Our research group studies household chores in a full-size test kitchen. We need a ceiling-mounted robot with two arms that wipes worktops and handles small objects while the floor stays free for people.

1. We build three a year, spares and rebuilds included, for our own experiments. Tools and covers must come off with hand tools.
2. The room is 4.2 by 4.5 m with a ceiling at 3.3 m. Posts in its four corners carry the robot and can take 400 kg in all. Fixed parts stay at least 2.1 m above the floor, except the stop button and its lead.
3. The hands must work on a worktop 0.92 m high anywhere within 2.3 by 2.6 m, and cross the room at 230 mm/s.
4. The overhead structure may sag by no more than 5 mm as the robot moves about.
5. Each hand carries 1.5 kg in any pose, also with everything stretched out level.
6. Tools mount on ISO 9409-1-31.5-4-M5 faces. One hand takes our sponge pads of 122 by 72 mm; the other grips handles 21 mm thick. The robot must see both hands at work.
7. Supply is 48 V, 40 A from our cabinet. A stop button with two channels cuts every drive. Nothing may drop freely at a stop or a power failure.
8. Damp cloths splash the hands and lower arms. No grease may drip on the worktop.
9. Parts and outside work should stay below €110,000 a robot, with tooling spread over the first year's three.
10. We have a prototype shop with welding, printing, sheet work, turning, milling and board assembly. Outside firms do moulding, casting, forging, extrusion, gear cutting, heat treatment and coating.

# The design

**What the kitchen asks**

The worst load is not wiping but weight: both arms and the torso stretched out level, with 1.5 kg in each hand. The second case is a stop in that pose. The third is the moving weight in the middle of the room, which sets the beams.

**Covering the room from above**

| Choice | Option | At the brief's limits | Result |
|---|---|---|---|
| Crossing the room | One ceiling rail | The edge of the area is √(1.15² + 1.62²) = 1.99 m from the first pitch joint; full stretch with the pad is 2.08 m | Arm nearly straight, no freedom left |
| | Moving bridge with a carriage | Robot hangs above its work | Chosen |
| Reaching down | Column sliding through the carriage | Only 0.39 m free above it | Too little stroke |
| | Folding torso | Links of 420, 357 and 327 mm | Chosen |
| Girders, two | 38 × 76 mm | Sag 9 mm | Over the limit |
| | 38 × 152 mm | Sag 1.5 mm | Chosen, but too soft at full stretch |

The sag is F·L³/48EI with the robot hanging straight, so 300 N on each girder, a span of 3.69 m and only the outer 3.2 mm walls counted. The side beams, 76 × 152 mm, carry 830 N each over 3.55 m and add 2.6 mm by the same sum.

**Moving the bridge square**

Rails and toothed belts run along both sides. A square belt beam lifts each rail above its side beam, and the belt's return run passes inside it. One gear motor drives both belts through a tube of 50 × 3 mm. With half the rated pull at the far belt, the tube twists by 0.006 rad, so that end lags 0.2 mm; the shafts at its ends add about 0.1 mm. A second motor would need its own synchronising.

The motor gives 23 N m / 31.8 mm = 720 N. Some 170 kg at 0.5 m/s² needs 85 N plus friction. A belt pulley moves 200 mm a turn, so 230 mm/s is 69 rpm, or 1,380 rpm before the 20:1 gear. The carriage has the same motor.

**Holding the weight**

At T2, the first pitch joint, the estimated load is (3 kg × 2.09 m + 10.8 × 1.5 + 7.5 × 1.1 + 12.5 × 0.65) × 9.81 = 380 N m, for payloads, arms, chest with head, and torso links. At A2 it is (1.5 kg × 0.99 m + 4.6 × 0.47) × 9.81 = 36 N m. The other estimates follow in the same way.

| Axis | Level load, N m | Rated / peak, N m |
|---|---|---|
| T2 | 380 | 281 / 484 |
| T3 | 238 | 281 / 484 |
| T4 | 142 | 140 / 229 |
| T5 | 82 | 100 / 229 |
| A1, A2 | 36 | 24 / 37 |
| A3, A4 | 16 | 24 / 37 |
| A5, A6 | 5.3 | 6.6 / 12 |

T1 turns about a vertical axis and holds no weight. The motors of T2 and T4 can hold the full stretch only briefly; for A1 and A2 even that isn't sure, as their peak is just 3% above an estimated load. Larger gears in the torso would need thicker joints all the way up, so in long holds the controller shuts the brakes of T2 and T4. T4's gives 1.4 N m × 160 = 224 N m, 1.6 times its load. A1 and A2 need drives rated for 40 N m or more, a tenth above their load; the shoulders must grow to take them, and their weight adds to T2's load.

All these drives are strain wave gears with frameless motors. In the torso the ratio is 160:1, and T2's motor gives 2.3 N m × 160 × 0.77 = 283 N m. Sixteen M5 hold its gear by friction: 16 × 7.5 kN × 0.15 × 50 mm = 900 N m. Weaker are its flexspline's eight M8, with 8 × 19 kN × 0.15 × 20 mm = 456 N m, and the eight M5 at each elbow flange, with 8 × 7.5 kN × 0.15 × 52 mm = 468 N m: both under the peak of 484 N m. T4's flexspline, on eight M6, holds 8 × 10.6 kN × 0.15 × 15 mm = 191 N m against 229. These joints need dowel pins or stronger screws, sized for T2's new brake too. One crossed roller bearing at each output takes thrust and tilt; its rating still has to be checked against the full stretch.

**Stopping without dropping**

Each torso drive has a spring brake. T2's gives 3 N m × 160 = 480 N m, 1.26 times the load. That is too little above people: T2 needs 4 N m, which holds 1.7 times the load, with its gear checked for the harder stop. Such a brake still has to be found, as the drive has room for 70 × 13 mm only. The model below has none of the changes I ask for yet, and can't be released until they are all made, the output bearings are checked and the joint to the posts is designed. The arm drives are only 74.5 and 58 mm across and have no brakes. At a stop, a relay lays 1 ohm across their supply and the motors brake themselves, so a loaded arm sinks slowly.

Each channel of the stop button drops one of two contactors in series. A separate stop line alone feeds the torso's brake coils and the gate drivers of its motor bridges.

**Hands and eyes**

Each wrist has a six-axis force sensor with the required tool face. An adapter takes the tool on four M3. The gripper's two fingers are geared together, and a servo turns one of them. They share 1.6 N m, so each tip presses with 0.8 N m / 52 mm = 15 N, or about 14 N after losses. With a friction of 0.7, two tips hold 20 N, against 14.7 N for 1.5 kg. A spring must also press the fingers shut, strong enough to hold 1.5 kg without power, even while the torso's brakes stop a falling hand and the pull exceeds the weight. Whether the servo can still open against it has to be checked. Two rubber strips on each tip centre a 21 mm handle. A head that pans and tilts carries two wide-angle cameras and a depth camera.

**What three robots a year allow**

The cost aim rules out dies and moulds: a large torso cover is needed nine times a year, most arm links six times. So covers are printed and links are sand-cast. Carbon links would need a lay-up mould for each of five shapes, and would keep the motors' heat in.

| Pieces | Material | Process and what it asks |
|---|---|---|
| Beams, posts, truck blocks | 6063-T6 | Sawn slotted profile; most joints by slot nuts |
| Gantry plates, chest back | 6061-T6 | Laser-cut, drilled; flat shapes |
| Belt jaws, stop blocks | 6061-T6 | Sawn bar, drilled |
| Torso elbows | A356-T6 | Sand-cast, heat-treated outside, milled at the flanges |
| Arm and neck links | A356 | Sand-cast with 3.2 mm walls, milled at both collars |
| Drive housings, flanges | 7075-T6 | Turned in two set-ups, drilled |
| Torso rotor shafts | 42CrMo4 | Turned, flats milled |
| Couplers, mount, neck socket | 6061-T6 | Turned, drilled |
| Shoulder plates | 6061-T6 | Milled from plate |
| Covers, shells, rings, gripper | PA12 | Powder-printed, painted |
| Camera bar | 5052-H32 | Laser-cut, bent once |
| Circuit boards | FR4 | Etched, assembled |

The elbows are open under their covers, so a braked stop twists them. I estimate 184 MPa at one corner, more than even temper T6 is sure to hold, so they need thicker walls as well.

Bought parts include rails, belts, pulley blocks, cable chains, gear sets, motors, bearings, brakes, sensors, cameras and computer.

**Leads through turning joints**

Two cable chains bring power and network to the carriage. Torso power and the data bus pass through a 12 mm bore in each torso drive. Flat cables and slip rings serve the arms. The arms' supply and three camera leads run outside in a 14 mm bundle, tied loosely at T3.

**Putting it together and opening it**

1. Build both sides with rails, then join them by posts and end beams.
2. Set on trucks, girders, carriage and chains.
3. Build each drive on the bench, then join drives and elbows from T1 down. Screws between elbows go in through the cover openings.
4. Add chest, arms with their tools, neck, head and shells.
5. Hang the finished robot under the carriage on eight M6, connect it and test the stop circuit.

Each torso cover comes off with three M3. A brake can be changed once the board's soldered wires are undone and the board, both encoder rings and the shield over it are off.

**Check against the brief**

1. Hand tools: met; tools have four M3, torso covers three.
2. Room: met; 3.78 × 4.02 m with the motor, top at 2.98 m. Mass: met at an estimated 320 kg. Fixed parts: met; the lowest cable hangs at 2.33 m. Joint to the corner posts: missed; it has still to be designed, once the posts' places and section are known.
3. Area: met; travel between the end switches is 2.59 × 2.84 m. Speed: met, 230 mm/s.
4. Sag: met with the robot hanging straight, 4.1 mm at mid-room. Missed at full stretch across the bridge: 380 N m / 0.39 m puts 970 N more on one girder, which alone then sags 6.4 mm by the same sum. Beside the side beams' 2.6 mm only 2.4 mm are left, so the girders must be at least 2.7 times as stiff, and more once their own added weight bends the side beams further; a deeper profile has to be worked out, with its weight and headroom.
5. Payload: the drives' torque is enough for short holds, except at A1 and A2, where 37 N m against an estimated 36 doesn't show it; the larger drives must settle that. Long ones at full stretch: met at T4 by its brake once its flexspline's joint, which now slips at 1.3 times the load, is strengthened; missed at A1 and A2, and at T2, whose brake has too little in hand. The output bearings are still to be checked.
6. Tool face and pad: met. Grip on wet handles and the cameras' view: to be tested.
7. Supply: met with 30 A for drives, 5 A for logic and 1.2 A for the stop line. All drives at full power at once would take about 57 A (by their motors' ratings 17 for the gantry and 35 for the torso, and 5 for the arms' converter). So each gantry driver is set to 5 A at most, and the computer holds the five torso drives to 15 A together, which makes 30 A in all. Two-channel stop: met. No free drop: missed; the gripper has neither brake nor spring, so it may let go of what it holds, and T2's brake has too little in hand. The arms sink at an estimated 0.2 m/s, which is to be tested.
8. Splashes and grease: to be tested. Arm drives have O-rings, torso drives shaft seals.
9. Cost: not costed; parts, outside work and a third of the tooling have to be added up against the €110,000 before release. Sawn profile, sand casting and printing serve it.

Two more weak spots: the elbows may yield at a hard stop, as sand-cast A356-T6 is only sure to hold 165 MPa, and in some folded poses the outer bundle needs up to 60 mm more, so its tie is left loose and lets it slide; whether the tie then stays in its place is to be tested. The elbows need thicker walls round their openings, worked out for T2's stronger brake.

design.py (build123d, millimetres) builds the pieces and their assembly, and ends with product, the parts list, where each made piece names the folder of its shop programs. Its other words: bodies: what moves as one, the first standing still; joins: how the copies of a body hold; joints: a tree, each at 0 in the pose drawn; stops: copies that meet at the end of a range; couples: gears, screws, belts and cables; cables: drawn only; order: each copy with the way it comes from, and how far; show: about six seconds of the product at work; stands: false if it is held, hung or bolted down; mounted: what a wall, door or bench holds; yearly: how many are made in a year; spec: the ratings, loads, sizes and flows of such a product; drives: what moves each axis; tools: tool points with their payload. Part 1 of 6:

FILE: design.py
"""Ceiling-hung two-arm home robot: a gantry, a five-axis torso, two seven-axis arms and a pan and tilt camera head."""

from collections import defaultdict, namedtuple
from itertools import accumulate
from math import atan, cos, degrees, hypot, pi, radians, sin, sqrt, tan

from build123d import *


TORSO_POSE = (-1, 34.5, -83.5, 39.5, -17)
ARM_POSE = {"near": (126, 47.5, 32.5, -134.5, -169.5, -55, -160), "far": (37.5, 66, 72, 53, -168, -12.8, 90)}
NECK_POSE = (-4, 50)

# Ranges, gearing and ratings at the joint: N m and degrees a second, N and mm a second on the gantry. A roll joint turns without end.
TORSO_RANGES = [(-170, 170), (-100, 100), (-160, 160), (-135, 135), (-150, 150)]
ARM_RANGES = [None, (-133, 133), None, (-150, 150), None, (-115, 115), None]
NECK_RANGES = [(-90, 90), (-45, 58)]
TORSO_RATIO, DISC_RATIOS, PAYLOAD = 160, {"arm": 136, "wrist": 110}, 1.5
# Torso: the motor's torque x 160 x 0.77, or the gear's limit where that is less. The brakes hold 480 and 220 N m, and the gear's friction helps them.
TORSO_RATINGS = {size: {"rated": rated, "peak": peak, "speed": 60, "brake": True} for size, rated, peak in (("large", 281, 484), ("long", 140, 229), ("small", 100, 229))}
# Arms and neck: the motor's torque x 136 x 0.63 or x 110 x 0.55; the peak is the gear's.
DISC_RATINGS = {"arm": {"rated": 24, "peak": 37, "speed": 36}, "wrist": {"rated": 6.6, "peak": 12, "speed": 48}}
GANTRY_RATING, GRIP_RATING = {"rated": 720, "peak": 1500, "speed": 230, "brake": True}, {"rated": 1.6, "peak": 4.5, "speed": 120}  # the servo's torque x 2 x 0.9

# Fasteners: thread pitch, clearance hole, and the heads of ISO 4762, ISO 7380 and ISO 10642. Screws in metal are set with medium thread locker.
PITCH = {2: 0.4, 2.5: 0.45, 3: 0.5, 4: 0.7, 5: 0.8, 6: 1.0, 8: 1.25}
CLEARANCE = {2: 2.4, 2.5: 2.9, 3: 3.4, 4: 4.5, 5: 5.5, 6: 6.6, 8: 9}
CAP_HEAD = {2: (3.8, 1.5), 2.5: (4.5, 2), 3: (5.5, 2.5), 4: (7, 3), 5: (8.5, 4), 6: (10, 5), 8: (13, 6)}  # across, key
BUTTON_HEAD = {3: (5.7, 1.65, 2), 4: (7.6, 2.2, 2.5), 8: (14, 4.4, 5)}  # across, high, key
SUNK_HEAD = {3: (6.72, 2), 4: (8.96, 2.5), 5: (11.2, 3)}  # across, key
COUNTERBORE = {2: 4.5, 2.5: 5, 3: 6.2, 4: 8, 5: 9.5, 6: 11, 8: 15}
INSERT_D, INSERT_L = 4, 4  # M3 heat-set insert
WASHER, HEX_HEAD = (5.3, 10, 1), (10, 4)  # ISO 7089 M5 and ISO 4017 M6
LEAD, SNUG = 0.5, 0.04  # lead-in on seats and spigots; the oversize of a bush, a plug, a grommet or a thin-walled seat
UP, DOWN, X, Y = (0, 0, 1), (0, 0, -1), (1, 0, 0), (0, 1, 0)

# Gantry, of slotted profiles on the 1.5 inch grid. The torso's first axis stands at x = y = 0, and z = 0 is the worktop that the pad wipes.
GRID, PROFILE_WALL = 38.1, 3.2
SLOT_W, SLOT_LIP, SLOT_ROOM, SLOT_DEEP, CORE_D = 8.2, 3.5, 17, 11.5, 6.8
Profile = namedtuple("Profile", "wide high top bottom sides cores")  # in cells of the grid, with the places of the slots and the rows of screw cores
PROFILES = {"frame": Profile(2, 4, (-0.5, 0.5), (-0.5, 0.5), (-1, 1), 1), "belt": Profile(2, 2, (-0.5, 0.5), (), (0,), 0), "bridge": Profile(1, 4, (0,), (0,), (-1.5, -0.5, 0.5, 1.5), 4),
            "post": Profile(2, 4, (-0.5, 0.5), (-0.5, 0.5), (-1.5, -0.5, 0.5, 1.5), 4), "block": Profile(2, 1, (-0.5, 0.5), (-0.5, 0.5), (0,), 1), "bar": Profile(1, 1, (0,), (0,), (0,), 1)}
FRAME_X, FRAME_Y, FRAME_Z = (-1920, 1528), (-1362, 2248), 1528  # the side beams' ends, their inside faces and their underside
END_PLATE, BELT_WINDOW, POST_COUNTERBORE, POST_THREAD = (75, 262, 15), (34, 40), 10.5, 23  # half width, height and thickness; the half sizes of the belt's window
POST_AT = END_PLATE[2] + GRID  # from a side beam's end to the middle of its corner post, and to its pulley
SPLICE, SPLICE_FIRST, SPLICE_PITCH, SPLICES, PLATE_T = (146, 205), -1838, 778, 5, 6
BRIDGE_X, BRIDGE_START, BRIDGE_SPLICE, BRIDGE_SPLICE_Y = 195, -1530, (76, 148), (1212, 1955)
SENSOR_BRACKET, SENSOR_BRACKET_Y, SENSOR_BRACKET_BOLT = (50, 76), 1655, 32  # an angle on the left girder: leg and length, its place, and its bolts' from the heel
HOME_SENSOR, HOME_SENSOR_BOLTS, HOME_PIN, HOME_TONGUE = (28, 56, 19, -47, 38), (39, 22), (42, 6, 0.8), (270, 15)  # its body, from the girder's face
RIBBED_BRACKET, RIBBED_BRACKETS, RAIL_STRAPS = (76, 38, 5), [1820 - 730 * k for k in range(4)], (1740, 1320, 580, -160, -900)  # on the right girder: width, leg and ribs
RAIL, RAIL_L, RAIL_PITCH, RAIL_HOLE, RAIL_SEAT, RAIL_STRIP, RAIL_STRIPS = (20, 17.5), 3240, 180, 6, 9, (12, 5, 940), 3  # size 20; every third hole is drawn
RUNNER, RUNNER_BOLTS, RUNNER_THREAD = (77.5, 44, 30), (18, 16), 6  # the rail's carriage, size 20: length, width and height above the beam; its M5 holes
FRAME_RAIL_X, BRIDGE_RAIL_Y = -1816, -1005  # where the rails begin
TRUCK, TRUCK_T, TRUCK_RUNNER, BLOCK_Y, BLOCK_BOLTS, SPACER_BOLT = (135, -76, 50), 12, 70, (-130, 44), (-55, 35), 115
TRUCK_FOOT_L, TRUCK_SHOE, BLOCK_CAP_T, BLOCK_CAP_THREAD = 44, (75, 25, 4), 4, 14  # a second block and a box tube hang under each block's inner end
GUSSET = (76, 76, 38, 14)  # foot, height, width, and the flat at its top
STOP, STOP_Z, STOP_BOLTS, BUFFER = (56, 50, 28), 17, (22, 45), (20, 15)
SWITCH_X, SWITCH_GAP, SWITCH_L, SWITCH_PITCH, SWITCH_ARM, ARM_BOLTS = -38, 1.5, 30, 1, (-50, 36, 20), (8, 28)  # an end switch sees the runner's flank 23 before the buffer
PULLEY_D, PULLEY_PITCH_D, BELT_W, BELT_T, PULLEY_SHAFT, SHAFT_FLAT, SHAFT_OUT = 61.8, 63.66, 25, 2.5, 16, 7, 28  # AT10, 20 teeth
PULLEY_BLOCK, PULLEY_HIGH, PULLEY_BOLT, MOTOR_BOLT, TAKE_UP = (76, 94, 60), 53, 28, 23.5, 4
FOOT_BLOCK = (68, -89, 51)  # the pulley block on a corner post: its width, and its inner and outer face from the belt's middle
BRIDGE_PULLEY_Y, GEAR_MOTOR = (-1130, 2150), (60, 8, 70, 190)  # the motor's square, flange, gearbox and length
TUBE_D, TUBE_WALL, HUB_L, HUB_PLUG, HUB_GAP = 50, 3, 30, 30, 2
JACK_Y, JACK_SCREW_L, BELT_GUARD = 57, 30, (32, 24, 15)  # two screws in the end plate push an idler outward; the guard's length, height and seat
CORNER_PLATE, CORNER_BOLT = (140, 250), 25  # how far it reaches under a side beam and an end beam; its bolts from these ends
BeltClamp = namedtuple("BeltClamp", "length w t bolts")
BELT_CLAMPS = {"Truck": BeltClamp(160, 50, 6.5, (25, 70)), "Carriage": BeltClamp(200, 45, 12, (30, 85))}  # AT10: 8 and 10 teeth on each end of the belt
JAW_BOLT_Y, JAW_COUNTERBORE, CARRIAGE_JAW_Y = 17.5, 3.5, -100
CHAIN, CHAIN_PITCH, CHAIN_ASIDE, CHAIN_BRACKET = (68, 32), 46, 111, (-15, 153, 50)
CHAIN_BOLT_Y, CHAIN_END_L, CHAIN_ARM_BOLT, TROUGH = 14, 30, 13, (80, 40, 4)  # the channel that the frame's chain lies in: width, height and wall
BRIDGE_BRACKETS, FRAME_BRACKETS = [1840 - 590 * k for k in range(5)], [-405 - 335 * k for k in range(5)]
BRIDGE_LOOP, FRAME_LOOP, CHAIN_RAIL_Y = -510, -1000, (-1050, 2150)  # where the chains rise from their brackets
JUNCTION_BOX, JUNCTION_ARM = (13, 53, 32, 66), 3  # from its bolt: its near and far face, half width and height; the chain arm that it hangs under
CARRIAGE, CARRIAGE_RUNNERS, TONGUE_Y, MOUNT_FLANGE, MOUNT_BOLTS = (225, -220, 160), (-170, 110), -30, (150, 10), 138
BOX_X, BOX_Y, BOX_H, BOX_SIDE_T, BOX_RIM, TRAY_T = 132, (-463, -110), 270, 10, 25, 3
BOX_UNITS = {"Computer": ((80, -350), (70, 190, 190)), "Converter": ((-50, -200), (115, 130, 40)), "Shunt regulator": ((75, -190), (70, 80, 75))}  # place and size
BOX_BOARD, LAMP_X, ROOM_CAMERA_X = (-50, -410), {1: -210, -1: -130}, 1400  # a lamp hangs under each side beam
CAMERA_FOOT, CAMERA_BALL, CAMERA_BARREL, CAMERA_AIM = (45, -25, 55, 35), ((-25, -12, 58), 34), ((-62, -26, 76), 56, 135, 22), (-115, -62, 70)  # the room camera's foot; its ball; its barrel's back, diameter, length and dark front
HOOK, HOOKS = (12, 3, 11, 24, 14), {"Long": (-867, 80), "Short": (835, 45)}  # a cable hook's width, thickness, back, reach and lip; the place and length of each
NEAR_BOXES, STOP_BUTTON_Z = {"Inlet box": (-250, 60, 55), "Stop button": (-1350, 34, 53)}, 750  # place along the near beam or the left wall, half length and height
# The switchgear on the right end beam. Places count along its rail, from y = 0 towards the near side.
DIN_RAIL, DIN_SLOT, DIN_SPAN = (35, 27, 7.5, 1), (15, 5.2, 25), (35, 1185)  # EN 60715 TH 35-7.5: over the flanges, over the channel, height and wall; its slots and their pitch
DIN_BRACKET, DIN_BRACKETS = (75, 125), (72.5, 297.5, 722.5, 1147.5)
DIN_CLIP, DIN_SNAP = (10, 7.5, 20), (1.2, 0.6, 5)  # a board clip's width, its bar and the height of its bosses; a foot's leg, its barb, and how far it is cut free
DIN_BOARD_H, DIN_BOARD_EDGE = 90, 6  # the boards' screws from their edges
DinBoard = namedtuple("DinBoard", "length clips places")
DIN_BOARDS = {"Fuse board": DinBoard(240, 4, (422, 1025)), "Stop board": DinBoard(140, 3, (670,))}
DinUnit = namedtuple("DinUnit", "wide high shoulder deep poles places")  # the shoulder holds the terminals
DIN_UNITS = {"Stop relay": DinUnit(16, 78, 30, 60, 1, (575,)), "Terminal block": DinUnit(20, 70, 36, 44, 2, (760, 882)), "Contactor": DinUnit(45, 80, 42, 56, 3, (797, 845))}
DIN_OUTLETS, DIN_INLET, DIN_INLET_PITCH, DIN_TERMINAL_Y = [-98 + 32 * k for k in range(6)], (96, -14), 7.2, 31  # a fuse board's terminals and its XT60 plug
STOP_TERMINALS = {"supply": -50, "relay": -30, "button A": -12, "button B": 12, "coil A": 30, "coil B": 50}
BELT_BEAM_Z = FRAME_Z + 4 * GRID
TRUCK_Z = BELT_BEAM_Z + 2 * GRID + RUNNER[2]
BRIDGE_Z = TRUCK_Z + TRUCK_T
CARRIAGE_Z = BRIDGE_Z + 4 * GRID + RUNNER[2]
BRIDGE_PULLEY_Z, BRIDGE_BELT_X = BRIDGE_Z + 2.5 * GRID, BRIDGE_X + GRID / 2 + PULLEY_BLOCK[2] / 2

# z = 0 is the output face, and z rises towards the motor.
Gear = namedtuple("Gear", "d width length cup boss boss_t bore bolts m count rim_bolts rim_m rim_count hub")  # a cup set: circular spline, cup, boss and its screws, the spline's screws, the wave generator's bore
Motor = namedtuple("Motor", "d gap bore stack ends")  # stator, air gap and rotor bore diameters; length of the stack and of each end winding
Brake = namedtuple("Brake", "d bolts disc")
TorsoDrive = namedtuple("TorsoDrive", "d bearing_bore bearing_d gear motor brake can cap plate_bolts plate_count")  # can: the motor housing's diameter; cap: its lid's thickness
TORSO_DRIVES = {"large": TorsoDrive(126, 70, 100, Gear(110, 14, 38, 82, 52, 5, 26, 40, 8, 8, 100, 5, 16, 19), Motor(85, 59, 51, 21, 6), Brake(70, 62, 54), 90, 3.8, 112, 12),
                "small": TorsoDrive(110, 50, 80, Gear(85, 10, 30, 64, 40, 4, 20, 30, 6, 8, 76, 4, 16, 19), Motor(60, 42, 36, 18, 5), Brake(60, 50, 44), 66, 6.3, 96, 12)}
TORSO_DRIVES["long"] = TORSO_DRIVES["small"]._replace(motor=TORSO_DRIVES["small"].motor._replace(stack=25))  # T4 is a small drive with a longer motor
FLANGE_T, PRESSURE_Z, ROLLER_Z, ROLLER_W, HUB_END, BOSS_Z = 9, 10, 15, 13, 23, 30  # output flange, pressure plate, crossed roller bearing, the hub under it, the cup's boss
LAND, SEAL_RADIAL, SEAL_W, SEAL_OVER = 6, 6, 4, 0.2  # shoulder at the bearing's inner ring; the output seal; a seal's oversize
MOTOR_FLANGE, MOTOR_WALL, WINDING_Z, FRONT_BEARING_Z, ROTOR_HUB_L, CAP_RIM = 8, 3, 3.5, 5, 13, 6.3  # behind the circular spline
CUP_ROOM, CUP_RELIEF = 4, 1  # the flexspline runs free: the housings' room over its diameter, and the groove before its rim
SHAFT_D, SHAFT_BORE, SHAFT_BEARING, SHAFT_SEAL_D = 20, 15.5, (20, 32, 7), 28
BRAKE_H, BRAKE_DISC_Z, BRAKE_COUNTERBORE, SHIELD_BOLTS = 13, (3, 7), 4.5, 50
SHIELD_D, SHIELD_T, SHIELD_H, SHIELD_RIM, TORSO_BOARD_D, TORSO_BOARD_BOLTS, TORSO_BOARD_BORE = 67, 1.5, 7.5, 56, 75, 61.5, 16
CABLE_TUBE_D, CABLE_TUBE_BORE, BUSH = 14, 12, (10, 5, 0.8)  # an XT30 plug passes the tube; the bush is slit, and goes in after it: bore, length and rim
ROTOR_RING, OUTPUT_RING, RING_Z, RING_TOP = (17.5, 30, 44, 1.7), (29, 2), 2, 6.2  # the encoders' rings: bore, rim, diameter and hub; diameter and height; their heights over the shield
MOTOR_LEAD_R, MOTOR_LEAD_D = 39, 4  # the large motor's lead rises through its cap
PHASE_HOLES, PHASE_HOLE_D, PHASE_ANGLES = 71.2, 1.75, (-16, 0, 16)  # where its three wires are soldered into the board
POWER_HOLES, POWER_HOLE_D, POWER_ANGLES = 50.4, 2.15, (-88, -75, -107, -120)  # plus and minus, in and out: soldered between the rotor's ring and the shield's rim
BRAKE_LEAD_ANGLE = 164
TORSO_PLUGS = {"power": ((4, -25), (-10.5, -25)), "signal": ((-6.5, 33), (6, 33))}  # where the leads leave the board, in and out
BOARD_T, BOND, FLAT = 1.6, 0.05, 0.5  # the play of a bonded seat; the depth of a shaft's flat
INSULATOR_T = 0.5  # a thermal pad of silicone on glass cloth, between a drive's board and the metal rim that carries and cools it
BEARING_PRESS, BEARING_BOND = 0.01, 0.02  # inner rings are pressed on (k5), outer rings bonded in (H7)
NIP = 0.15  # a hub or a housing ends so far short of its plate, which thus clamps even a bearing ring that is 0.12 under its width, before the screws draw it home
DRIVE_CLOCK, T5_CLOCK = 45, -90  # how the drives are turned in their seats, for the boards' sake

# Torso. An elbow's z is its pitch axis, z = 0 the middle of the drive, x the way along the link.
T2_Z = 1617
Elbow = namedtuple("Elbow", "barrel tube offset length flat tip barrel_drive tube_drive keel")  # radii; the tube's axis; where the cover's flat and its nose end
Keel = namedtuple("Keel", "half drop apex pad scallop")  # the three-cornered flat under a neck: half width and drop at its root, its apex, the end of its pad, the ends of the scallops beside it
ELBOWS = {"large": Elbow(63, 59, 100, 204, 102, 168, "large", "large", None), "taper": Elbow(63, 52, 100, 190, 85, 150, "large", "small", Keel(40, 5, 150, 108, (58, 78))),
          "small": Elbow(55, 52, 90, 155, 58, 125, "small", "small", Keel(38, 2.5, 138, 0, (52, 70)))}
KEEL_ROOT, KEEL_TIP, KEEL_H, KEEL_LEAN, KEEL_DRAFT, KEEL_PAD = 30, (2, 0.6), 28, 12, 2, (16, 2)  # its tip's half width and drop; the pad's radius and height
SCALLOP_R, SCALLOP_DEEP, SCALLOP_ANGLE, RIM_LIP = 15, (2, 4.5), 50, 1.4  # from the neck's underside; the blunt edge of a rim and of a cover's nose
Flange = namedtuple("Flange", "span pilot bore bolts tube_bore tube_bolts tube_angles")  # the drive's length between its faces, and what bolts to them
# A tube's six M6 stand unevenly, by angles from its crown: they fit one way only, and a straight driver reaches each
FLANGES = {"large": Flange(76, 112, 94, 104, 80, 94, (15, 75, 135, -30, -90, -120)), "small": Flange(68, 98, 78, 91, 66, 80, (15, 45, 90, 150, -30, -105))}
FLANGES["long"] = FLANGES["small"]
PILOT_H, PILOT_PLAY, SPIGOT_PLAY, RELIEF = 2, 0.04, 0.1, 0.25  # the play of a pilot inside a drive, and of one between links, whose face bears while the shoulder round it stays clear
FLANGE_BOLTS, FLANGE_FIRST = 8, 22.5  # M5
ELBOW_WALL, ELBOW_FLANGE, TUBE_FLANGE = 4.5, 9, 10
CHEEK_WALL, NECK_SWELL = {"large": 9, "small": 7.5}, 1.5  # beside the cover's opening: the wall at the barrel's sides, and what the neck's gains
BACK_STOCK, BACK_CUTTER, BACK_SWEEP = 1.5, (50, 6), 150  # a disc cutter faces the flanges' backs for the screws' heads; in the barrel it stops short of the cover's boss
ACCESS_D, ACCESS_ANGLE, ACCESS_PLUG = 8, 150, (-50.5, 3)  # the small elbow's plugged hole for the driver of its lowest M6: where the plug begins, and its length
COVER_SLANT, COVER_WALL, COVER_SEAT, COVER_DISC = 24, 2.5, 4, 0.66
COVER_STEPS = [(0, 0, 0, 0), (0.4, 5.6, 1.5, 0.39), (0.75, 11.5, 5, 0.74), (0.93, 16, 9, 0.94), (1, 20, 12.5, 1.02)]  # share of the height; drawn in at the end and the sides; share of the nose
COUPLER_W = 12
BUNDLE_D, TIE = 14, (4.8, 1.2)  # the outer cable bundle, and the tie that holds it at T3
LINK_1 = 2 * ELBOWS["large"].length + COUPLER_W
LINK_2 = ELBOWS["taper"].length + COUPLER_W + ELBOWS["small"].length
LINK_3 = 327

DiscDrive = namedtuple("DiscDrive", "collar bearing_bore bearing_d gear motor screw")
DISC_DRIVES = {"arm": DiscDrive("large", 40, 51, Gear(60, 5, 12.5, 44, 28, 2, 14, 21, 4, 8, 54, 3, 4, 12), Motor(48, 30, 18, 10, 3), 8),
               "wrist": DiscDrive("small", 30, 41, Gear(50, 4.5, 11.5, 36.5, 26, 2, 14, 20, 3, 4, 44, 2.5, 4, 12), Motor(38, 24, 18, 10, 3), 6)}
DISC_END, DISC_WEB, DISC_NOSE, DISC_ROLLER_Z, DISC_ROLLER_W = -22, -17.5, -17, -13, 5  # the output's face and web, the housing's nose, the crossed roller bearing
DISC_HUB_END, DISC_OUTPUT_BORE = -10.5, 11.5  # the inner plate reaches into the bearing as far as the hub
BOSS_SCREW_L, BOSS_THREAD_L = {"arm": 12, "wrist": 14}, {"arm": 6.5, "wrist": 8.5}  # the flexspline's screws, and their threads in the output
O_RING, O_RING_SEAT, O_RING_Z, SKIRT_PLAY = 1.5, 1.8, -15.3, 0.8  # cord, squeezed 13%; the rebate in the nose that it is stretched on, off its diameter, and its shoulder; the output's skirt round the nose
DISC_GAP, DISC_GRIP, DISC_SPLINE_Z, DISC_STACK_Z, DISC_WALL_Z, DISC_BACK, DISC_RIM_Z = 0.4, 10.5, 6.5, 10.5, 24, 26, 29.5
DISC_BEARING, DISC_SHAFT_BORE, DISC_BEARING_Z, CLAMP_PITCH, CLAMP_THREAD_L = (10, 15, 4), 7, 22, 0.75, 5.5
DISC_BOARD_D, DISC_BOARD_BOLTS, DISC_RIM, DISC_BOARD_Z = 38, 30, (25, 35), DISC_RIM_Z + INSULATOR_T
DISC_LEAD_D, DISC_RING, DISC_RING_Z, DISC_TRACK_D = 3, (22, 1.5), 27.1, 19.5  # the hole for the motor's lead; the rotor's magnet ring, its place, and the circle on which the board's underside reads it
SLIP_STEM, SLIP_CAP = (4, 6, 9), (18, 7)  # the slip ring's fixed stem (bore, diameter, head) and its turning cap (diameter, height)
JOINT_SENSOR_H, MAGNET_CAP, JOINT_SENSOR_PADS = 2, (10, 3, 5), (5, -4.5)  # the joint's absolute encoder: its head on the stem's end, the magnet's cap (room, its depth, height) on the slip ring's, and where its lead is soldered

# Arms. A link's z is its pitch axis and x its roll axis; it ends in a collar on each, which slides over a drive.
Collar = namedtuple("Collar", "drive d link band screws")  # diameters of the drive, the collar, the link beside it and the joint ring
COLLARS = {"large": Collar(74.5, 81, 83, 84.2, 6), "small": Collar(58, 63.4, 65, 66.2, 4)}
COLLAR_L, COLLAR_GAP, COLLAR_LIP, SCREW_Z, SCREW_BELOW = 11, 0.3, (1.4, 2.5), 5.5, 0.2
COLLAR_PLAY, PRINTED_PLAY = 0.06, 0.2  # round a drive, in a bored and in a sintered collar
LINK_WALL = 3.2  # cast aluminium
SHOULDER_L, UPPER_1_L, UPPER_2_L, FOREARM_L, WRIST_L, ELBOW_ASIDE, BRACKET_L = 119, 145, 265, 207, 104, 10, 44
# Sections: inner point (x, z), outer point (x, z), half width, and how full the inner and the outer half are.
BARRELS = {"large": [(41.5, 11, -41.5, 11, 41.5, 2, 2), (41.6, 11.6, -41.4, 19, 41.5, 2, 2), (41.9, 12.2, -39.5, 29, 41.3, 2, 2.05), (42.4, 12.8, -31.5, 38.5, 41, 2, 2.2), (43.2, 13.2, -16, 42.5, 40.5, 2.05, 2.5), (44.5, 13.4, 6, 43, 40, 2.2, 2.8), (47, 13.3, 31, 42.5, 38.5, 2.3, 2.8)],
           "small": [(32.5, 11, -32.5, 11, 32.5, 2, 2), (32.6, 11.5, -32.3, 18, 32.4, 2, 2), (32.8, 12, -31, 27, 32.2, 2, 2.05), (33.1, 12.5, -25, 35.5, 31.8, 2, 2.25), (33.7, 12.8, -13, 39, 31.5, 2.05, 2.6), (34.6, 12.9, 5, 39.5, 31, 2.2, 2.9), (36.8, 12.6, 24, 38.5, 29.5, 2.3, 2.8)]}
# Along the link: x, inner z, outer z, half width, fullness.
SHOULDER_ROWS = [(55, 10, 42, 37, 2.5), (68, -2, 41.5, 37, 2.2), (82, -25, 41.5, 39, 2.05), (96, -38.5, 41.5, 41, 2)]
UPPER_1_ROWS = [(57, 11, 42, 37, 2.5), (77, 1, 41.5, 36, 2.3), (97, -21, 41.5, 38, 2.1), (117, -37.5, 41.5, 40.7, 2)]
UPPER_2_ROWS = [(60, 11.5, 42, 37, 2.6), (95, 6, 41, 34.5, 2.5), (135, -6, 40.5, 34, 2.3), (170, -24, 40.5, 36, 2.1), (202, -36.5, 41, 39, 2), (228, -40.5, 41.5, 41, 2)]
FOREARM_ROWS = [(60, 11.5, 41.5, 36.5, 2.5), (90, 6, 39.5, 32, 2.3), (120, -2, 38.5, 29, 2.15), (148, -13, 39, 29, 2), (174, -20.5, 41, 31, 2)]
WRIST_ROWS = [(45, 9, 36.5, 28, 2.4), (56, 0, 34, 27.5, 2.2), (68, -18, 32.5, 29.5, 2.05), (80, -30, 32, 31.5, 2)]
Link = namedtuple("Link", "barrel rows length end aside", defaults=(0,))
LINKS = {"Shoulder link": Link("large", SHOULDER_ROWS, SHOULDER_L, "large"), "Short upper link": Link("large", UPPER_1_ROWS, UPPER_1_L, "large"), "Long upper link": Link("large", UPPER_2_ROWS, UPPER_2_L, "large"),
         "Forearm link": Link("large", FOREARM_ROWS, FOREARM_L, "small", ELBOW_ASIDE), "Wrist link": Link("small", WRIST_ROWS, WRIST_L, "small")}
BRACKET_END, BRACKET_FOOT, BRACKET_MID, BRACKET_PITCH = (BRACKET_L, 10, BRACKET_L, 38, 29, 2.8, 2.8), 6, 24, 26  # the foot inside the head
RING_PLAY, RING_END, RING_SLIT = 0.2, 0.2, 0.8

# Chest: the origin lies between the shoulders, x looks forward and z up.
CHEST_ASIDE, SHOULDER_Y, NECK_AT = 62, 111, (12, 0, -1)  # T5 lies to one side; the planes of A1; the plane of the neck's pan
DECK, DECK_Z, WAIST_PILOT = (57, 110, 20), (48, 58), 83  # the top plate's half sizes and corner
SHOULDER_PLATE, SHOULDER_BOLT_X, SHOULDER_BORE = (57, 48, 14, 28), 50, 63  # half sizes and faces
BACK_T, BACK_BOLT_Z, SHELL_BOLTS = 4, 24, (46, 36)
SOCKET_D, SOCKET_T, SOCKET_BOLTS, SOCKET_ANGLES, SOCKET_BORE, SOCKET_LEAD_Z = 84, 6, 74, (-15, 90, 195), 53, 35
CHEST_PLAN = [(-67, 115, 22), (58, 115, 16), (78, 58, 30)]  # corners of the shell and their radii
CHEST_Z, CHEST_EDGE, SHELL_WALL, NECK_HOLE = (-60, 63), 5, 2.5, 98
VENT_AT, VENT_TILT, VENT_SIZE, VENT_T, INLET_X, INLET_D, INLET_Z = (-93, 0, -3), 23, (60, 46), 2, -88, 18, (52, 70)
SLEEVE_D, SLEEVE_NOTCH, HOOD_END, HOOD_H, HOOD_R = 104, 18, 109, 82, 30  # the controllers' hood stands beside the waist sleeve
HOOD_SCREWS, CONTROLLER, CONTROLLER_Y, CONTROLLER_BOLT_X = [(-44, 12), (44, 12), (-44, 72), (44, 72)], (76, 26, 66), (46, 78), 25
HUB_BOARD, HUB_HOLES, STANDOFF_H, HUB_Z = (70, 56), (31, 24), 6, 12
HUB_OUTLETS, HUB_INLET, HUB_SIGNAL = {"far": -18, "near": -6, "neck": 6, "computer": 18}, (-19, 22), (27, -8)  # its sockets: on the lower edge, for power, and for the bus
OUTLET_PEG_D, OUTLET_PEG_IN = 3, 4.6  # a right-angle Micro-Fit header's peg, and how far it lies from the board's edge
# Head: the origin lies on the tilt axis.
HEAD_X, HEAD_HALF, HEAD_Z, HEAD_R, HEAD_WALL = (-71, 73), (74, 69), (-99, -41), 20, 3
EYE_Y, EYE_Z, EYE_D = 38, -70, 32
BAR_T, BAR_BACK, BAR_FRONT, BAR_HALF, BAR_LOW = 3, -63, 23, 52, -88  # the bent plate that carries the cameras
CAMERA, CAMERA_BOLTS, HEAD_SCREWS = (29, 30), 10, [(10, -44), (10, 46), (-50, -44), (-50, 46)]
HEAD_LEAD = [(-51, -20), (-48, 0)]  # where the head's leads leave the chest's floor and enter the head's top, as (x, y)
PLUG_HOLE, GROMMET = 18, (8, 22, 1.5)  # a USB plug passes the hole; its slit grommet's bore, rim and the rim's height
HEAD_SEAT = (-36, 40, -38, 42, 2.5)  # the raised field on the head's top
PLINTH, DEPTH_CAMERA = (-64, -4, 44, -112), (10.5, 71, 14)
PLINTH_WALL, DEPTH_CAMERA_BOLT = 2, 31

# Wrists and tools: z runs out along the A7 axis.
WRIST_SLEEVE_L, WRIST_SLEEVE_END, WRIST_LEDGE, WRIST_BORE, SENSOR_LEAD_Z = 60, 6, 46, (54, 48), 37
SENSOR_D, SENSOR_L, SENSOR_BOLTS, SENSOR_BORE = 45, 16, 32, 8
TOOL_BOLTS, TOOL_PILOT = 31.5, 20  # ISO 9409-1-31.5-4-M5
ADAPTER_D, ADAPTER_T, ADAPTER_RECESS, TOOL_SCREWS = 60, 13, (42, 7), (23.5, 13)
WIDE_TAPE, NARROW_TAPE = (66.6, 12, 50), (72, 49, 60)  # diameter, from, to; the turns of tape are drawn as one ring
GRIP_BODY, GRIP_FOOT, GRIP_CHEEK, GRIP_HUB, GRIP_RANGE = (20, 36, 19), 4, (14, 21, 11), 9, (-6, 40)  # the plate's half sizes and height; the outsides of its cheeks and of their bosses for the fingers' pins, and the bosses' diameter; a finger's half width
GRIP_MODULE, GRIP_TEETH, GRIP_SECTOR, PINION_TEETH, PINION_AT = 1.25, 20, (-36, 162), 10, (-10, 9.5)  # the servo's pinion, at (x, z), turns one finger, which turns the other
TOOTH_FILLET = 0.7  # the fingers' teeth have full round roots
GRIP_PIVOT = (GRIP_MODULE * GRIP_TEETH / 2, PINION_AT[1] + sqrt((GRIP_MODULE * (GRIP_TEETH + PINION_TEETH) / 2) ** 2 - (GRIP_MODULE * GRIP_TEETH / 2 + PINION_AT[0]) ** 2))
SERVO, SERVO_Y, GRIP_PIN, PINION_PIN, GRIP_PLAY, LOCK_Y, LOCK_L = (35, 15, 26.5), 9.5, (5, 40), (4, 32, -3), 0.2, 29, 10  # the pads squeeze with 14 N, and 40 N at their peak
SERVO_PLUG = (12, 4, 7, 3, 4)  # in the servo's end: its sizes, how deep it sits, and how far ahead of the shaft
KNUCKLE, FIN_SLOT, ROOT_SLOT, TIP = (17, 52), (1.6, 4.8, 46), (18, 21, 33), (57, 96, 15, 22)  # the place of a tip's screw (x, z); the slots between a finger's three fins, at the knuckle and at the root, above the teeth that mesh; a tip's root, end, half height and back
STICK, STICK_CAMERA = [(21, 58, 158), (17, 158, 255), (13, 255, 274)], (50, 79, 32)
GRIP_PAD, PAD_NIP = (4, 66, 94, 6, 14), 0.3  # two strips on each tip, between which a round grip nests: thickness, from, to, inner and outer edge
PAD_X = round(sqrt((STICK[0][0] / 2) ** 2 - GRIP_PAD[3] ** 2) - PAD_NIP, 1)
STEM, PAD_HOLDER, WIPING_PAD = (8, 27, 27, 19), (58, 33, 14), (61, 36, 21)
PAD_FLOOR = 4  # under the heads of the pad holder's screws

# Cables
RED, BLUE, GREY, LIGHT_GREY, GREEN = "red rubber", "blue rubber", "dark grey rubber", "#b4b2ba plastic", "#6fae3c plastic"
CHAIN_LANES = {"drive": -18, "stop": -5, "network": 4, "logic": 18}
TORSO_LEADS = {"power": (5.5, RED, -1.7), "signal": (3, GREY, 2.9)}  # diameter, colour, and place in the tube


# ---------------------------------------------------------------- features that many pieces share
Bore = namedtuple("Bore", "at along d depth thread tapped head sunk blind", defaults=(0, 0, None, 0, False))


def plain(at, along, d, depth):
    return Bore(tuple(at), tuple(along), d, depth)


def clear(at, along, m, depth, head=0):
    """A screw's clearance hole; head: how deep it is counterbored."""
    return Bore(tuple(at), tuple(along), CLEARANCE[m], depth, head=(COUNTERBORE[m], head) if head else None)


def sunk(at, along, m, depth, below=0.0):
    """A countersunk clearance hole, with the head so far below the face."""
    return Bore(tuple(at), tuple(along), CLEARANCE[m], depth, sunk=SUNK_HEAD[m][0] + 2 * below)


def tapped(at, along, m, depth, blind=True, fine=None):
    """A tapped hole; a blind one is drilled two pitches deeper. fine: its pitch, if not the coarse one."""
    return Bore(tuple(at), tuple(along), round(m - (fine or PITCH[m]), 2), depth + 2 * PITCH[m] * blind, m, depth, blind=blind)


def drill(bores):
    """Takes the holes out of the part that is being built."""
    cutters = []
    for b in bores:
        r = (b.thread or b.d) / 2
        side = [(b.head[0] / 2, 0), (b.head[0] / 2, b.head[1]), (r, b.head[1])] if b.head else [(b.sunk / 2, 0), (r, b.sunk / 2 - r)] if b.sunk else [(r, 0)]
        side += [(r, b.tapped), (b.d / 2, b.tapped), (b.d / 2, b.depth), (0, b.depth + 0.18 * b.d)] if b.blind else [(r, b.depth), (0, b.depth)]
        half = Face(Wire.make_polygon([(u, 0, v) for u, v in [(0, 0), *side]]))
        cutters.append(Plane(b.at, z_dir=b.along) * Solid.revolve(half, 360, Axis.Z))
    if cutters:
        add(cutters, mode=Mode.SUBTRACT)


def polar(r, angle, z=0.0):
    return (r * cos(radians(angle)), r * sin(radians(angle)), z)


def circle(d, count, first=0.0, z=0.0):
    """The places on a bolt circle."""
    return [polar(d / 2, first + 360 * k / count, z) for k in range(count)]


def radial(d, count, z):
    """Place and direction of holes that point at the axis."""
    return [(p, (-2 * p[0] / d, -2 * p[1] / d, 0)) for p in circle(d, count, 180 / count, z)]


def corners(outline):
    """An outline of (diameter, z) or (diameter, z, chamfer) as (radius, z), with its chamfers cut."""
    points, out = [Vector(p[0] / 2, p[1]) for p in outline], []
    for k, p in enumerate(points):
        c = outline[k][2] if len(outline[k]) > 2 else 0
        out += [p + (q - p).normalized() * c for q in (points[k - 1], points[(k + 1) % len(points)])] if c else [p]
    return [(round(p.X, 4), round(p.Y, 4)) for p in out]


def turned(outline, bores=()):
    """A piece revolved about z, and drilled."""
    with BuildPart() as piece:
        with BuildSketch(Plane.XZ):
            Polygon(*corners(outline), align=None)
        revolve(axis=Axis.Z)
        drill(bores)
    return piece.part


def ring(bore, d, z0, z1, bores=()):
    return turned([(bore, z0), (d, z0), (d, z1), (bore, z1)], bores)


def plate(face, thickness, bores=()):
    """A flat piece on z = 0, drilled."""
    with BuildPart() as piece:
        extrude(face, amount=thickness, dir=UP)
        drill(bores)
    return piece.part


def oblong(x0, x1, y0, y1, r=0.0):
    with BuildSketch() as sketch:
        with Locations(((x0 + x1) / 2, (y0 + y1) / 2)):
            RectangleRounded(x1 - x0, y1 - y0, r) if r else Rectangle(x1 - x0, y1 - y0)
    return sketch.sketch


def block(x0, x1, y0, y1, z0, z1):
    return Solid.make_box(x1 - x0, y1 - y0, z1 - z0, Plane((x0, y0, z0)))


def rod(d, at, along, length):
    return Solid.make_cylinder(d / 2, length, Plane(tuple(at), z_dir=tuple(along)))


def frame(at, x=(1, 0, 0), z=UP):
    return Plane(tuple(at), x_dir=x, z_dir=z).location


def screw(side, key, top):
    with BuildPart() as piece:
        add(turned(side))
        with BuildSketch(Plane.XY.offset(top)):
            RegularPolygon(key / 2, 6, major_radius=False)
        extrude(amount=-0.6 * key, mode=Mode.SUBTRACT)
    return piece.part


def cap_screw(m, length):
    head, key = CAP_HEAD[m]
    return screw([(0, -length), (m, -length), (m, 0), (head, 0), (head, m), (0, m)], key, m)


def button_screw(m, length):
    head, high, key = BUTTON_HEAD[m]
    return screw([(0, -length), (m, -length), (m, 0), (head, 0), (head, 0.3 * high), (0.8 * head, 0.75 * high), (0.5 * head, high), (0, high)], key, high)


def sunk_screw(m, length):
    head, key = SUNK_HEAD[m]
    return screw([(0, -length), (m, -length), (m, (m - head) / 2), (head, 0), (0, 0)], key, 0)


def make_set_screw():
    return screw([(0, -16), (6, -16, 1), (6, 0), (0, 0)], 3, 0)


def nut(m, key, high):
    with BuildPart() as piece:
        with BuildSketch():
            RegularPolygon(key / 2, 6, major_radius=False)
            Circle(m / 2, mode=Mode.SUBTRACT)
        extrude(amount=high)
    return piece.part


def make_nut():
    return nut(3, 5.5, 2.4)


def make_lock_nut():
    return nut(6, HEX_HEAD[0], 5.2)


def hex_screw(length):
    with BuildPart() as piece:
        with BuildSketch():
            RegularPolygon(HEX_HEAD[0] / 2, 6, major_radius=False)
        extrude(amount=HEX_HEAD[1])
        add(rod(6, (0, 0, 0), DOWN, length))
    return piece.part


def make_washer():
    return ring(*WASHER[:2], 0, WASHER[2])


def make_insert():
    return ring(3, INSERT_D, -INSERT_L, 0)


def smooth(rows, count):
    """Rows at even steps on curves that pass through the given ones and never overshoot them."""
    steps = [max(hypot(b[0] - a[0], b[1] - a[1]), hypot(b[2] - a[2], b[3] - a[3])) for a, b in zip(rows, rows[1:])]
    rates = [[(v - u) / h for u, v in zip(a, b)] for a, b, h in zip(rows, rows[1:], steps)]
    slopes = [rates[0], *([2 * p * q / (p + q) if p * q > 0 else 0 for p, q in zip(a, b)] for a, b in zip(rates, rates[1:])), rates[-1]]
    out = []
    for i in range(count):
        s, k = i * sum(steps) / (count - 1), 0
        while k < len(steps) - 1 and s > steps[k]:
            s, k = s - steps[k], k + 1
        t, h = s / steps[k], steps[k]
        out.append([(1 + 2 * t) * (1 - t) ** 2 * a + t * (1 - t) ** 2 * h * p + t * t * (3 - 2 * t) * b + t * t * (t - 1) * h * q for a, b, p, q in zip(rows[k], rows[k + 1], slopes[k], slopes[k + 1])])
    return out


def section(ax, az, bx, bz, half, n_in, n_out):
    """Points round one side of a link, from its inner point a to its outer point b, both at y = 0. n: 2 an ellipse, 4 nearly square."""
    points = []
    for k in range(19):
        c, s = cos(k * pi / 18), sin(k * pi / 18) * (k < 18)
        n = n_in if c > 0 else n_out
        reach = (abs(c) ** n + s ** n) ** (-1 / n)
        points.append(Vector((ax + bx + (ax - bx) * reach * c) / 2, half * reach * s, (az + bz + (az - bz) * reach * c) / 2))
    return points


def skin(rows):
    """A smooth solid through sections, which may fan round a bend; it is symmetric about y = 0."""
    side = Face.make_surface_from_array_of_points([section(*r) for r in rows], tol=0.02, min_deg=3, max_deg=3)
    sides = [side, side.mirror(Plane.XZ)]
    rims = Wire.combine([e for f in sides for e in f.edges() if abs(e.position_at(0.5).Y) > 1])
    body = Solid(Shell([*sides, *(Face(w) for w in rims)]))
    return body.fix()


# ---------------------------------------------------------------- gantry
def profile_face(name):
    p, t = PROFILES[name], PROFILE_WALL
    w, h = p.wide * GRID, p.high * GRID
    cores = GridLocations(GRID, GRID, p.wide, p.cores).locations if p.cores else []
    slots = [*(Location((k * GRID, h / 2), 180) for k in p.top), *(Location((k * GRID, -h / 2)) for k in p.bottom), *(Location((s * w / 2, k * GRID), s * 90) for k in p.sides for s in (-1, 1))]
    both = lambda half: [*half, *((-u, v) for u, v in half[::-1])]
    slot = both([(SLOT_W / 2, 0), (SLOT_W / 2, SLOT_LIP), (SLOT_ROOM / 2, SLOT_LIP), (SLOT_ROOM / 2, SLOT_DEEP - 4), (SLOT_ROOM / 2 - 4, SLOT_DEEP)])
    boss = both([(SLOT_ROOM / 2 + t, 0), (SLOT_ROOM / 2 + t, SLOT_DEEP - 2.5), (SLOT_ROOM / 2 - 2.5, SLOT_DEEP + t)])
    with BuildSketch() as room:
        Rectangle(w - 2 * t, h - 2 * t)
        with Locations(*slots):
            Polygon(*boss, align=None, mode=Mode.SUBTRACT)
        if p.cores == p.high:
            with Locations(*cores):
                Rectangle(CORE_D + 2 * t, CORE_D + 2 * t, mode=Mode.SUBTRACT)
        elif p.cores:
            Rectangle(w, t, mode=Mode.SUBTRACT)
            with Locations(*cores):
                Circle(CORE_D / 2 + t, mode=Mode.SUBTRACT)
    with BuildSketch() as face:
        RectangleRounded(w, h, 2)
        add(room.sketch, mode=Mode.SUBTRACT)
        with Locations(*slots):
            Polygon(*slot, align=None, mode=Mode.SUBTRACT)
        if p.cores:
            with Locations(*cores):
                Circle(CORE_D / 2, mode=Mode.SUBTRACT)
    return face.sketch


def beam(profile, length, bores=()):
    return plate(profile_face(profile), length, bores)


def side_beam_plan():
    length = FRAME_X[1] - FRAME_X[0]
    return "frame", length, [tapped((s * GRID / 2, 0, z), along, 8, POST_THREAD) for z, along in ((0, UP), (length, DOWN)) for s in (-1, 1)]


def belt_beam_plan():
    return "belt", FRAME_X[1] - FRAME_X[0], []


def corner_post_plan():
    """Stands between an end plate and an end beam, whose bolts pass through it. y looks out of the room, and the pulley block is screwed into two cores."""
    bolts = [clear((GRID, y, z), (-1, 0, 0), 8, 2 * GRID) for y, z, _ in pattern(0, 2 * GRID, 1.5 * GRID, GRID)]
    return "post", 4 * GRID, [*bolts, *(tapped((s * GRID / 2, -GRID / 2, 4 * GRID), DOWN, 8, POST_THREAD) for s in (-1, 1))]


def end_beam_plan():
    return "frame", FRAME_Y[1] - FRAME_Y[0] + 6 * GRID, []


def bridge_beam_plan():
    return "bridge", FRAME_Y[1] + 2 * GRID - BRIDGE_START, []


def chain_rail_plan():
    return "bar", CHAIN_RAIL_Y[1] - CHAIN_RAIL_Y[0], []


def truck_stack_bores():
    """The bolts that draw a truck's stack together, and the threads for its cap."""
    return [*(clear((s * GRID / 2, GRID / 2, TRUCK_FOOT_L / 2), (0, -1, 0), 8, GRID) for s in (-1, 1)), *(tapped((s * GRID / 2, 0, 0), UP, 8, BLOCK_CAP_THREAD) for s in (-1, 1))]


def truck_block_plan():
    return "block", BLOCK_Y[1] - BLOCK_Y[0], [*truck_stack_bores(), *(clear((s * GRID / 2, GRID / 2, y - BLOCK_Y[0]), (0, -1, 0), 8, GRID) for s in (-1, 1) for y in BLOCK_BOLTS)]


def truck_foot_plan():
    return "block", TRUCK_FOOT_L, truck_stack_bores()


def truck_shoe_plan():
    w, high, wall = TRUCK_SHOE
    face = oblong(-w / 2, w / 2, -high / 2, high / 2, 1) - oblong(wall - w / 2, w / 2 - wall, wall - high / 2, high / 2 - wall)
    return face, TRUCK_FOOT_L, [clear((s * GRID / 2, high / 2, TRUCK_FOOT_L / 2), (0, -1, 0), 8, wall) for s in (-1, 1)]


def truck_spacer_plan():
    half = BRIDGE_X - 2.5 * GRID
    return "bar", 2 * half, [clear((0, GRID / 2, half + s * (BRIDGE_X - SPACER_BOLT)), (0, -1, 0), 8, GRID) for s in (-1, 1)]


def make_side_beam():
    return beam(*side_beam_plan())


def make_belt_beam():
    return beam(*belt_beam_plan())


def make_end_beam():
    return beam(*end_beam_plan())


def make_bridge_beam():
    return beam(*bridge_beam_plan())


def make_chain_rail():
    return beam(*chain_rail_plan())


def make_truck_block():
    return beam(*truck_block_plan())


def make_corner_post():
    return beam(*corner_post_plan())


def make_truck_foot():
    return beam(*truck_foot_plan())


def make_truck_shoe():
    return plate(*truck_shoe_plan())

def make_truck_spacer():
    return beam(*truck_spacer_plan())


def pattern(x, y, half_x, half_y, z=0.0):
    """The four corners of a rectangle of holes."""
    return [(x + sx * half_x, y + sy * half_y, z) for sx in (-1, 1) for sy in (-1, 1)]


def splice_plate_plan():
    w, h = SPLICE
    return oblong(-w / 2, w / 2, 2 * GRID + 22 - h, 2 * GRID + 22, 8), PLATE_T, [clear((s * GRID, 2 * k * GRID, PLATE_T), DOWN, 8, PLATE_T) for s in (-1, 1) for k in (-1, 0, 1)]


def corner_plate_plan():
    """Lies under a corner and keeps it square. The origin is the post's middle; x runs under the side beam, and y under the end beam."""
    x, y = POST_AT + CORNER_PLATE[0], GRID + CORNER_PLATE[1]
    with BuildSketch() as face:
        Polygon((-3 * GRID, -2 * GRID), (GRID, -2 * GRID), (x, -GRID), (x, GRID), (-GRID, y), (-3 * GRID, y), align=None)
        fillet(face.vertices(), 8)
    bolts = [*((x - CORNER_BOLT, s * GRID / 2) for s in (-1, 1)), *(((s / 2 - 2) * GRID, v) for v in (CORNER_BOLT - 2 * GRID, y - CORNER_BOLT) for s in (-1, 1))]
    return face.sketch, PLATE_T, [clear((*p, PLATE_T), DOWN, 8, PLATE_T) for p in bolts]


def end_plate_plan():
    """Closes a side beam's end, which bears on its top; y rises from the beam's underside. The post's four bolts, the beam's two, and the threads of the jack screws."""
    (half, high, t), (wide, tall), belt_y = END_PLATE, BELT_WINDOW, 4 * GRID + PULLEY_HIGH
    face = oblong(-half, half, 0, high, 3) - oblong(-wide, wide, belt_y - tall, belt_y + tall, 4)
    return face, t, [*(clear(p, DOWN, 8, t, POST_COUNTERBORE) for p in pattern(0, 2 * GRID, 1.5 * GRID, GRID, t)), *(clear((s * GRID / 2, 2 * GRID, 0), UP, 8, t, 9) for s in (-1, 1)),
                     *(tapped((s * JACK_Y, belt_y, t), DOWN, 6, t, False) for s in (-1, 1))]


def make_belt_guard():
    """Stands on the belt beam against an end plate, over the belt's way into its pulley."""
    length, high, seat_ = BELT_GUARD
    with BuildPart() as piece:
        extrude(oblong(-length / 2, length / 2, -GRID, GRID), amount=high)
        fillet(piece.edges().filter_by(Axis.X).group_by(Axis.Z)[-1], 5)
        add(block(-length, length, (GRID - BELT_W) / 2 - 3, (GRID + BELT_W) / 2 + 3, 0, seat_), mode=Mode.SUBTRACT)
        drill(belt_guard_holes())
    return piece.part


def belt_guard_holes():
    _, high, seat_ = BELT_GUARD
    return [clear((0, -GRID / 2, high), DOWN, 8, high, high - seat_)]


def rail_strap_plan():
    return oblong(-GRID / 2, GRID / 2, -GRID, GRID, 4), PLATE_T, [clear((0, s * GRID / 2, PLATE_T), DOWN, 8, PLATE_T) for s in (-1, 1)]


def sensor_bracket_plan():
    """An angle along z. Its leg on x lies on the girder, and its leg on y carries the sensor."""
    (leg, length), (y, pitch) = SENSOR_BRACKET, HOME_SENSOR_BOLTS
    bolts = [clear((SENSOR_BRACKET_BOLT, PLATE_T, (length + s * GRID) / 2), (0, -1, 0), 8, PLATE_T) for s in (-1, 1)]
    return oblong(0, leg, 0, leg) - oblong(PLATE_T, leg, PLATE_T, leg), length, [*bolts, *(tapped((PLATE_T, y, length / 2 + s * pitch), (-1, 0, 0), 4, PLATE_T, False) for s in (-1, 1))]


def din_bracket_plan():
    w, high = DIN_BRACKET
    return oblong(-w / 2, w / 2, -high / 2, high / 2, 8), PLATE_T, [*(clear((0, s * GRID, PLATE_T), DOWN, 8, PLATE_T) for s in (-1, 1)), *(tapped((s * DIN_SLOT[2], 0, PLATE_T), DOWN, 4, PLATE_T, False) for s in (-1, 1))]


def bridge_plate_plan():
    w, h = BRIDGE_SPLICE
    return oblong(-w / 2, w / 2, -h / 2, h / 2, 5), PLATE_T, [clear((s * GRID / 2, k * GRID, PLATE_T), DOWN, 8, PLATE_T) for s in (-1, 1) for k in PROFILES["bridge"].sides]


def truck_plate_plan():
    """The origin lies over the middle of the frame's beam, and y looks out of the room."""
    half, y0, y1 = TRUCK
    screws = [*(p for s in (-1, 1) for p in pattern(s * TRUCK_RUNNER, -GRID / 2, *RUNNER_BOLTS, TRUCK_T)), *pattern(0, GRID / 2, BRIDGE_X - BELT_CLAMPS["Truck"].bolts[1], JAW_BOLT_Y, TRUCK_T)]
    bolts = [(s * x, y, TRUCK_T) for s in (-1, 1) for x, y in [*((2 * GRID, y) for y in BLOCK_BOLTS), (SPACER_BOLT, BLOCK_BOLTS[0])]]
    return oblong(-half, half, y0, y1, 4), TRUCK_T, [*(clear(p, DOWN, 5, TRUCK_T, 5.5) for p in screws), *(tapped(p, DOWN, 8, TRUCK_T, False) for p in bolts)]


def block_cap_plan():
    t = BLOCK_CAP_T
    return oblong(-GRID, GRID, -1.5 * GRID - TRUCK_SHOE[1], GRID / 2, 3), t, [clear(p, DOWN, 8, t) for p in pattern(0, -GRID / 2, GRID / 2, GRID / 2, t)]


def chain_bracket_plan():
    x0, x1, w = CHAIN_BRACKET
    threads_ = [tapped((CHAIN_ASIDE + x, 0, PLATE_T), DOWN, m, PLATE_T, False) for x, m in ((-CHAIN_BOLT_Y, 8), (CHAIN_BOLT_Y, 8), (0, 4))]
    return oblong(x0, x1, -w / 2, w / 2, 6), PLATE_T, [*(clear((x, 0, PLATE_T), DOWN, 8, PLATE_T) for x in (0, GRID)), *threads_]


def chain_arm_plan():
    """The bridge's chain lies on these arms, each bolted to one slot."""
    face, t, bores = chain_bracket_plan()
    return face, t, [*(clear((0, s * CHAIN_ARM_BOLT, t), DOWN, 8, t) for s in (-1, 1)), *(b for b in bores if b.thread == 8)]


def trough_plan():
    """Lies along z on the frame's brackets; y looks up."""
    (w, high, wall), end = TROUGH, CHAIN_BRACKET[2] / 2
    places_ = [x - FRAME_BRACKETS[-1] + end for x in FRAME_BRACKETS]
    bores = [*(sunk((0, wall, z), (0, -1, 0), 4, wall, 0.1) for z in places_[1:]), *(clear((s * CHAIN_BOLT_Y, wall, places_[0]), (0, -1, 0), 8, wall) for s in (-1, 1))]
    return oblong(-w / 2, w / 2, 0, high) - oblong(wall - w / 2, w / 2 - wall, wall, high), places_[0] + end, bores


def box_screws(z):
    return [(s * (BOX_X - BOX_SIDE_T / 2), y, z) for s in (-1, 1) for y in (BOX_Y[0] + BOX_RIM, sum(BOX_Y) / 2, BOX_Y[1] - BOX_RIM)]


def carriage_plate_plan():
    half, y0, y1 = CARRIAGE
    t, chain = TRUCK_T, BRIDGE_X + CHAIN_ASIDE
    with BuildSketch() as face:
        add([oblong(-half, half, y0, y1), oblong(-BOX_X - 5, BOX_X + 5, BOX_Y[0], 0), oblong(0, chain + CHAIN[0] / 2, TONGUE_Y - 40, TONGUE_Y + 40),
             oblong(0, BRIDGE_BELT_X + BELT_CLAMPS["Carriage"].w / 2 + 5, y0, TONGUE_Y), oblong(-HOME_TONGUE[0], 0, -HOME_TONGUE[1], HOME_TONGUE[1])])
        fillet(face.vertices(), 10)
        add(oblong(BOX_RIM - BOX_X, BOX_X - BOX_RIM, BOX_Y[0] + BOX_RIM, BOX_Y[1] - BOX_RIM, 15), mode=Mode.SUBTRACT)
        Circle(ELBOWS["large"].barrel - ELBOW_WALL, mode=Mode.SUBTRACT)
    screws = [*(p for s in (-1, 1) for y in CARRIAGE_RUNNERS for p in pattern(s * BRIDGE_X, y, *RUNNER_BOLTS[::-1], t)),
              *((BRIDGE_BELT_X + y, CARRIAGE_JAW_Y + x, t) for x, y, _ in clamp_bolts("Carriage", t)), *box_screws(t)]
    return face.sketch, t, [*(clear(p, DOWN, 5, t) for p in screws), *(clear(p, DOWN, 6, t) for p in circle(MOUNT_BOLTS, 8, FLANGE_FIRST, t)),
                            *(tapped((chain + s * CHAIN_BOLT_Y, TONGUE_Y, t), DOWN, 8, t, False) for s in (-1, 1))]


def box_side_plan():
    """x runs along the bridge, and y up from the box's floor."""
    with BuildSketch() as face:
        add(oblong(*BOX_Y, 0, BOX_H, 2))
        add(oblong(BOX_Y[0] + BOX_RIM, BOX_Y[1] - BOX_RIM, BOX_RIM, BOX_H - BOX_RIM, 12), mode=Mode.SUBTRACT)
    return face.sketch, BOX_SIDE_T, [tapped((y, z, BOX_SIDE_T / 2), (0, s, 0), 5, 12) for _, y, _ in box_screws(0)[:3] for z, s in ((0, 1), (BOX_H, -1))]


def tray_screws(z):
    return pattern(0, sum(BOX_Y) / 2, BOX_X - 20, (BOX_Y[1] - BOX_Y[0]) / 2 - 9, z)


def box_floor_plan():
    w, deep = 2 * (BOX_X - BOX_RIM), BOX_Y[1] - BOX_Y[0] - 2 * BOX_RIM
    with BuildSketch() as windows:
        with Locations((0, sum(BOX_Y) / 2)):
            Rectangle(w, deep)
            for s in (-1, 1):
                Rectangle(2 * deep, 20, rotation=s * degrees(atan(deep / w)), mode=Mode.SUBTRACT)  # the cross brace
        fillet(windows.vertices(), 5)
    return oblong(-BOX_X, BOX_X, *BOX_Y, 4) - windows.sketch, PLATE_T, [*(clear(p, UP, 5, PLATE_T) for p in box_screws(0)), *(tapped(p, UP, 3, PLATE_T, False) for p in tray_screws(0))]


def unit_screws(name, x=0.0, y=0.0):
    w, deep, _ = BOX_UNITS[name][1]
    return pattern(x, y, w / 2 - 10, deep / 2 - 10)[::3]


def box_tray_plan():
    half = BOX_X - BOX_SIDE_T - 2
    return oblong(-half, half, *BOX_Y, 4), TRAY_T, [*(clear(p, DOWN, 3, TRAY_T) for p in tray_screws(TRAY_T)), *(clear(p, UP, 4, TRAY_T) for n, (at, _) in BOX_UNITS.items() for p in unit_screws(n, *at)),
                                                    *(clear(p, UP, 3, TRAY_T) for p in hub_holes(*BOX_BOARD))]


def make_splice_plate():
    return plate(*splice_plate_plan())


def make_corner_plate():
    return plate(*corner_plate_plan())


def make_end_plate():
    return plate(*end_plate_plan())


def make_rail_strap():
    return plate(*rail_strap_plan())


def make_sensor_bracket():
    return plate(*sensor_bracket_plan())


def make_din_bracket():
    return plate(*din_bracket_plan())


def make_chain_arm():
    return plate(*chain_arm_plan())


def make_chain_trough():
    return plate(*trough_plan())


def make_bridge_plate():
    return plate(*bridge_plate_plan())


def make_truck_plate():
    return plate(*truck_plate_plan())


def make_block_cap():
    return plate(*block_cap_plan())


def make_chain_bracket():
    return plate(*chain_bracket_plan())


def make_carriage_plate():
    return plate(*carriage_plate_plan())


def make_box_side():
    return plate(*box_side_plan())


def make_box_floor():
    return plate(*box_floor_plan())


def make_box_tray():
    return plate(*box_tray_plan())


def clamp_bolts(name, z):
    """The inner four, then the outer four."""
    return [p for x in BELT_CLAMPS[name].bolts for p in pattern(0, 0, x, JAW_BOLT_Y, z)]


def jaw_plan(name, high, counterbore=0):
    """Reaches down from a plate to the back of the belt. counterbore: for inner screws that pass through no plate."""
    length, w = BELT_CLAMPS[name][:2]
    return oblong(-length / 2, length / 2, -w / 2, w / 2), high, [clear(p, DOWN, 5, high, counterbore * (k < 4)) for k, p in enumerate(clamp_bolts(name, high))]


def truck_jaw_plan():
    """It spans the gap between the two truck plates."""
    return jaw_plan("Truck", TRUCK_Z - BELT_BEAM_Z - PULLEY_HIGH - PULLEY_D / 2 - BELT_T, JAW_COUNTERBORE)


def carriage_jaw_plan():
    return jaw_plan("Carriage", CARRIAGE_Z - BRIDGE_PULLEY_Z - PULLEY_D / 2 - BELT_T)


def stop_block_plan():
    """Its face at x = 0 looks at the rail's end."""
    length, w, high = STOP
    return oblong(0, length, -w / 2, w / 2), high, [*(clear((x, 0, high), DOWN, 8, high, 13) for x in STOP_BOLTS), tapped((0, 0, STOP_Z), (1, 0, 0), 6, 9),
                                                    *(tapped((x, s * w / 2, STOP_Z), (0, -s, 0), 4, 8) for x in ARM_BOLTS for s in (-1, 1))]
